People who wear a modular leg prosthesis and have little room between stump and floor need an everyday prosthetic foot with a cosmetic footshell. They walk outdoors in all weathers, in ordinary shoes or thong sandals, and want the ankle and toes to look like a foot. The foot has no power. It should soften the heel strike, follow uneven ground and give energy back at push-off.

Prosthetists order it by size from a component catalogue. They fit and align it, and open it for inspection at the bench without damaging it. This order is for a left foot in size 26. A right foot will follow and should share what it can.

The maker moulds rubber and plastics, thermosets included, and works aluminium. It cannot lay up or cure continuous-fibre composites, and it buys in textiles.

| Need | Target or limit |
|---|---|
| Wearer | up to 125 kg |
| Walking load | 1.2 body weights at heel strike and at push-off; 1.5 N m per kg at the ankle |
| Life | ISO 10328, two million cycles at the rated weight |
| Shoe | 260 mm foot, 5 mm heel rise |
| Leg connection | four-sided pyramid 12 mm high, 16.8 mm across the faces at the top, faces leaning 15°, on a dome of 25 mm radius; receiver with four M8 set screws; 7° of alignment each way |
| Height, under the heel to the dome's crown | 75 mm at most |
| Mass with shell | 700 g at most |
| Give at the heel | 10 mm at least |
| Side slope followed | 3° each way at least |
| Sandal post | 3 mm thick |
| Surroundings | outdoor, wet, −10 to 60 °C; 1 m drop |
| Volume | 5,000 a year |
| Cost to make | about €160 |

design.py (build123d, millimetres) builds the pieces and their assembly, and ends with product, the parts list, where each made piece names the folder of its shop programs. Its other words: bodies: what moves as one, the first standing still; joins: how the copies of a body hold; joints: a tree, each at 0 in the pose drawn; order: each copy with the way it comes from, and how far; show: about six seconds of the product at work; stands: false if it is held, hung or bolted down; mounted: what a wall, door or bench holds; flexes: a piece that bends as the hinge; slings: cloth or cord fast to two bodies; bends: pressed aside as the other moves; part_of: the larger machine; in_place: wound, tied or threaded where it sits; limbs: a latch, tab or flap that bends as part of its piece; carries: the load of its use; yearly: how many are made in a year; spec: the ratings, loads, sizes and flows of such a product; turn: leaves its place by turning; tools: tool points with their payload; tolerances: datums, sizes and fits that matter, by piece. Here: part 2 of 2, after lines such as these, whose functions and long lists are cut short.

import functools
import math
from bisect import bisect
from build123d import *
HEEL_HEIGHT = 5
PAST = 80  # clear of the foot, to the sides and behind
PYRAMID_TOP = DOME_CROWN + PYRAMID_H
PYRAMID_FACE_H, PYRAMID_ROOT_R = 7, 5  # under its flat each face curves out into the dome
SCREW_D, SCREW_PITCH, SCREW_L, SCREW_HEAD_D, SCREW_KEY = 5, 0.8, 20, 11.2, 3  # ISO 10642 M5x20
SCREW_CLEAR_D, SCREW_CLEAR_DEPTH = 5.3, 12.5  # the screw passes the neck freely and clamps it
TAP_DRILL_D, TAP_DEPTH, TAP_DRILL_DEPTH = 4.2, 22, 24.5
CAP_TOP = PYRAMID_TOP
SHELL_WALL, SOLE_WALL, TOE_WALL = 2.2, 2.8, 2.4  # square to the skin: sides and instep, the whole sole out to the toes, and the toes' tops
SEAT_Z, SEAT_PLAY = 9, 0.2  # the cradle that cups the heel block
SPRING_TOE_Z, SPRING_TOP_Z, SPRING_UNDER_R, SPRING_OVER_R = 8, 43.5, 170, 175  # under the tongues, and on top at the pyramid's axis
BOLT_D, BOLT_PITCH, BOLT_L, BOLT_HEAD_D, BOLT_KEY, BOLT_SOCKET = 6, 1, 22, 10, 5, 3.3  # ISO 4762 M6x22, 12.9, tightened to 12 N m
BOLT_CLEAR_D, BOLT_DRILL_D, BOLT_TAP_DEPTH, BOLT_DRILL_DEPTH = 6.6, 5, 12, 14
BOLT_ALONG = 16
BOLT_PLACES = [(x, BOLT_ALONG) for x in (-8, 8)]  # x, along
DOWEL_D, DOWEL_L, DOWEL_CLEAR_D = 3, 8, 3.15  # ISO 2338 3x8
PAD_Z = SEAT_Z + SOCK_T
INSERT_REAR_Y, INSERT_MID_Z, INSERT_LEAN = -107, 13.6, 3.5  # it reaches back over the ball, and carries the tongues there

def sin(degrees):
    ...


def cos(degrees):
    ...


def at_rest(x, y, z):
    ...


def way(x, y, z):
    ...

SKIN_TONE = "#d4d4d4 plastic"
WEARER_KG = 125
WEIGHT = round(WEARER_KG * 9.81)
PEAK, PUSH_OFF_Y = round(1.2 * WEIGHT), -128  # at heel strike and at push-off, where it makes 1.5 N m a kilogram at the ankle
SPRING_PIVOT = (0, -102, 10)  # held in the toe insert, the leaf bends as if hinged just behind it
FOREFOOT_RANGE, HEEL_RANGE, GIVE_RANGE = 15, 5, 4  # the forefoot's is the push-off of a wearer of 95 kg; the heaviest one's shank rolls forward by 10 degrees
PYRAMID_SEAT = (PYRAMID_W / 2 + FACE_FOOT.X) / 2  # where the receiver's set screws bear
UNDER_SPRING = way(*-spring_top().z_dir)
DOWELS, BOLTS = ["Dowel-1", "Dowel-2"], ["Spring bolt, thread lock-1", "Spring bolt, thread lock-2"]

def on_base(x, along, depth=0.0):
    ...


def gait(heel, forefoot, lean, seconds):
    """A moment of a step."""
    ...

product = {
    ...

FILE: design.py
    "pieces": {
        "Footshell": {"folder": "footshell", "material": "rubber", "finish": SKIN_TONE},
        "Toe insert": {"folder": "toe_insert", "material": "rubber", "finish": "#7d8187 plastic"},
        "Ankle cap": {"folder": "ankle_cap", "material": "TPU", "finish": SKIN_TONE},
        "Spring": {"folder": "spring", "material": "carbon fibre and glass laminate", "finish": "black plastic"},  # bought in, pressed to drawing
        "Fulcrum pad": {"folder": "fulcrum_pad", "material": "rubber", "finish": "black rubber"},
        "Clamp plate": {"folder": "clamp_plate", "material": "aluminium 7075-T6", "finish": "aluminium"},
        "Adapter": {"folder": "adapter", "material": "titanium Ti-6Al-4V", "finish": "titanium",  # bought in, forged and cut to drawing
                    "threads": [{"male": False, "d": SCREW_D, "pitch": SCREW_PITCH, "from": [0, 0, PYRAMID_TOP - SCREW_CLEAR_DEPTH], "to": [0, 0, PYRAMID_TOP - TAP_DEPTH]},
                                *({"male": False, "d": BOLT_D, "pitch": BOLT_PITCH, "from": on_base(*place), "to": on_base(*place, BOLT_TAP_DEPTH)} for place in BOLT_PLACES)]},
        "Dowel": {"bought": f"ISO2338 {DOWEL_D}x{DOWEL_L}", "finish": "stainless steel"},
        "Spring bolt, thread lock": {"bought": f"ISO4762 M{BOLT_D}x{BOLT_L}", "finish": "zinc steel"},  # 12.9, zinc flake coated
        "Pyramid screw, thread lock": {"bought": f"ISO10642 M{SCREW_D}x{SCREW_L}", "finish": "stainless steel"},
        "Heel block": {"folder": "heel_block", "material": "foam", "finish": "#9a9da1 plastic"},
        "Heel plate": {"folder": "heel_plate", "material": "PA6", "finish": "black plastic"},
        "Sock": {"bought": "knitted foot sock, high-strength polyethylene, size 26", "material": "fabric", "finish": "white fabric", "grams": 12},
    },
    # The sock lies on the module and folds with it; it is listed with the shell that traps it
    "bodies": {"shell": ["Footshell-1", "Toe insert-1", "Ankle cap-1", "Sock-1"], "heel": ["Heel block-1", "Heel plate-1"],
               "module": ["Spring-1", "Adapter-1", "Fulcrum pad-1", "Clamp plate-1", *DOWELS, *BOLTS, "Pyramid screw, thread lock-1"]},
    # Every axis is elastic and is worked by the wearer's weight: there are no drives, cables or boards.
    # At push-off the toe insert bends the leaf along its length, and the shell with it
    "limbs": [{"name": "forefoot bending", "of": "Footshell-1", "box": [[-PAST, INSERT_REAR_Y, -HEEL_HEIGHT], [PAST, PAST, CAP_TOP]], "at": [0, INSERT_REAR_Y, SOLE_WALL],
               "axis": [1, 0, 0], "range": [0, FOREFOOT_RANGE], "with": ["Ankle cap-1", "Sock-1"]}],
    # Spring, clamp plate and bolt heads squeeze the foam, and the sock gives way where it is trapped
    "bends": [*(["Heel block-1", other] for other in ("Spring-1", "Clamp plate-1", *BOLTS)), *(["Sock-1", other] for other in ("Footshell-1", "Heel plate-1"))],
    # The foot's 7 degrees each way of pitch and roll alignment are set by the screws of the leg's receiver, so they are no joints here
    "joints": [
        # The foam leans and the two tongues bend by unlike amounts
        {"name": "sideways give", "type": "hinge", "on": "forefoot bending", "moves": "heel", "at": at_rest(0, 20, SPRING_PIVOT[2]), "axis": way(0, 1, 0),
         "range": [-GIVE_RANGE, GIVE_RANGE], "flexes": "Heel block-1"},
        # The foam is squeezed, by 12 at the back, and is its own stop, while the leaf bends the other way in the insert
        {"name": "heel compression", "type": "hinge", "on": "heel", "moves": "module", "at": at_rest(*SPRING_PIVOT), "axis": [-1, 0, 0],
         "range": [0, HEEL_RANGE], "flexes": "Spring-1"},
    ],
    # The heel latches with the sock between its plate and the lip, and the thin glue lines on the foam, the pad and the seat aren't drawn
    "joins": [["Footshell-1", "Toe insert-1", "overmould"], ["Ankle cap-1", "Footshell-1", "snap"], ["Heel block-1", "Footshell-1", "snap"],
              ["Heel block-1", "Heel plate-1", "overmould"], ["Heel block-1", "Spring-1", "glue"], *([dowel, "Adapter-1", "press"] for dowel in DOWELS),
              ["Fulcrum pad-1", "Adapter-1", "glue"], ["Fulcrum pad-1", "Spring-1", "glue"], ["Spring-1", "Adapter-1", "glue"]],
    "slings": [["Sock-1", "forefoot bending", "module"]],  # trapped between shell and module, not fastened to them
    "order": [
        {"group": "heel", "steps": [{"put": ["Heel block-1"]}, {"put": ["Heel plate-1"], "from": way(0, 1, 0), "travel": 50}]},  # they come out of the mould as one
        {"group": "module", "steps": [{"put": ["Adapter-1"]}, {"put": ["Pyramid screw, thread lock-1"], "from": way(0, 0, 1), "travel": 40},
                                      {"put": DOWELS, "from": UNDER_SPRING, "travel": 30}, {"put": ["Fulcrum pad-1"], "from": UNDER_SPRING, "travel": 30},
                                      {"put": ["Spring-1"], "from": UNDER_SPRING, "travel": 60}, {"put": ["Clamp plate-1"], "from": UNDER_SPRING, "travel": 40},
                                      {"put": BOLTS, "from": UNDER_SPRING, "travel": 40}, {"put": ["@heel"], "from": way(0, 0, -1), "travel": 60},
                                      {"put": ["Sock-1"], "in_place": "opened"}]},  # stretched and drawn on from the toe
        {"put": ["Toe insert-1"]}, {"put": ["Footshell-1"], "in_place": "poured"},
        # The rim stretches round the module, and a shoehorn levers the heel past the lip
        {"put": ["@module"], "turn": {"at": at_rest(0, -132, SEAT_Z), "axis": [1, 0, 0], "angle": 16}, "from": way(0, cos(30), sin(30)), "travel": 260},
        {"put": ["Ankle cap-1"], "from": way(0, 0, 1), "travel": 50},
    ],
    # Two steps on uneven ground: heel strike, mid-stance, push-off, swing
    "show": [move for lean in (GIVE_RANGE, -GIVE_RANGE) for move in (gait(4, 0, 0, 0.6), gait(1.5, 0, lean, 0.7), gait(0, FOREFOOT_RANGE, 0, 1), gait(0, 0, 0, 0.7))],
    "carries": [{"on": ["Adapter-1"], "newtons": WEIGHT}],
    "tools": [{"on": "Adapter-1", "at": at_rest(0, 0, PYRAMID_TOP), "payload_kg": WEARER_KG}],
    "tolerances": {"Adapter": {"general": "ISO 2768-mK", "datums": [on_base(0, BOLT_ALONG), [round(PYRAMID_SEAT, 2), 0, PYRAMID_TOP - PYRAMID_FACE_H / 2]],
                               "features": [{"at": [round(PYRAMID_SEAT * cos(angle), 2), round(PYRAMID_SEAT * sin(angle), 2), PYRAMID_TOP - PYRAMID_FACE_H / 2], "place": 0.1, "ra": 1.6}
                                            for angle in range(90, 360, 90)]}},
    "spec": {"size": [260, None, None], "grams": 688, "use": "worn, outdoor, wet", "celsius": [-10, 60], "drop_mm": 1000,
             # The floor's push on the tongues and on the heel
             "loads": [{"on": "Spring-1", "newtons": PEAK, "way": way(0, 0, 1), "at": at_rest(0, PUSH_OFF_Y, SPRING_TOE_Z)},
                       {"on": "Heel block-1", "newtons": PEAK, "way": way(0, 0, 1), "at": at_rest(0, 30, PAD_Z)}]},
}
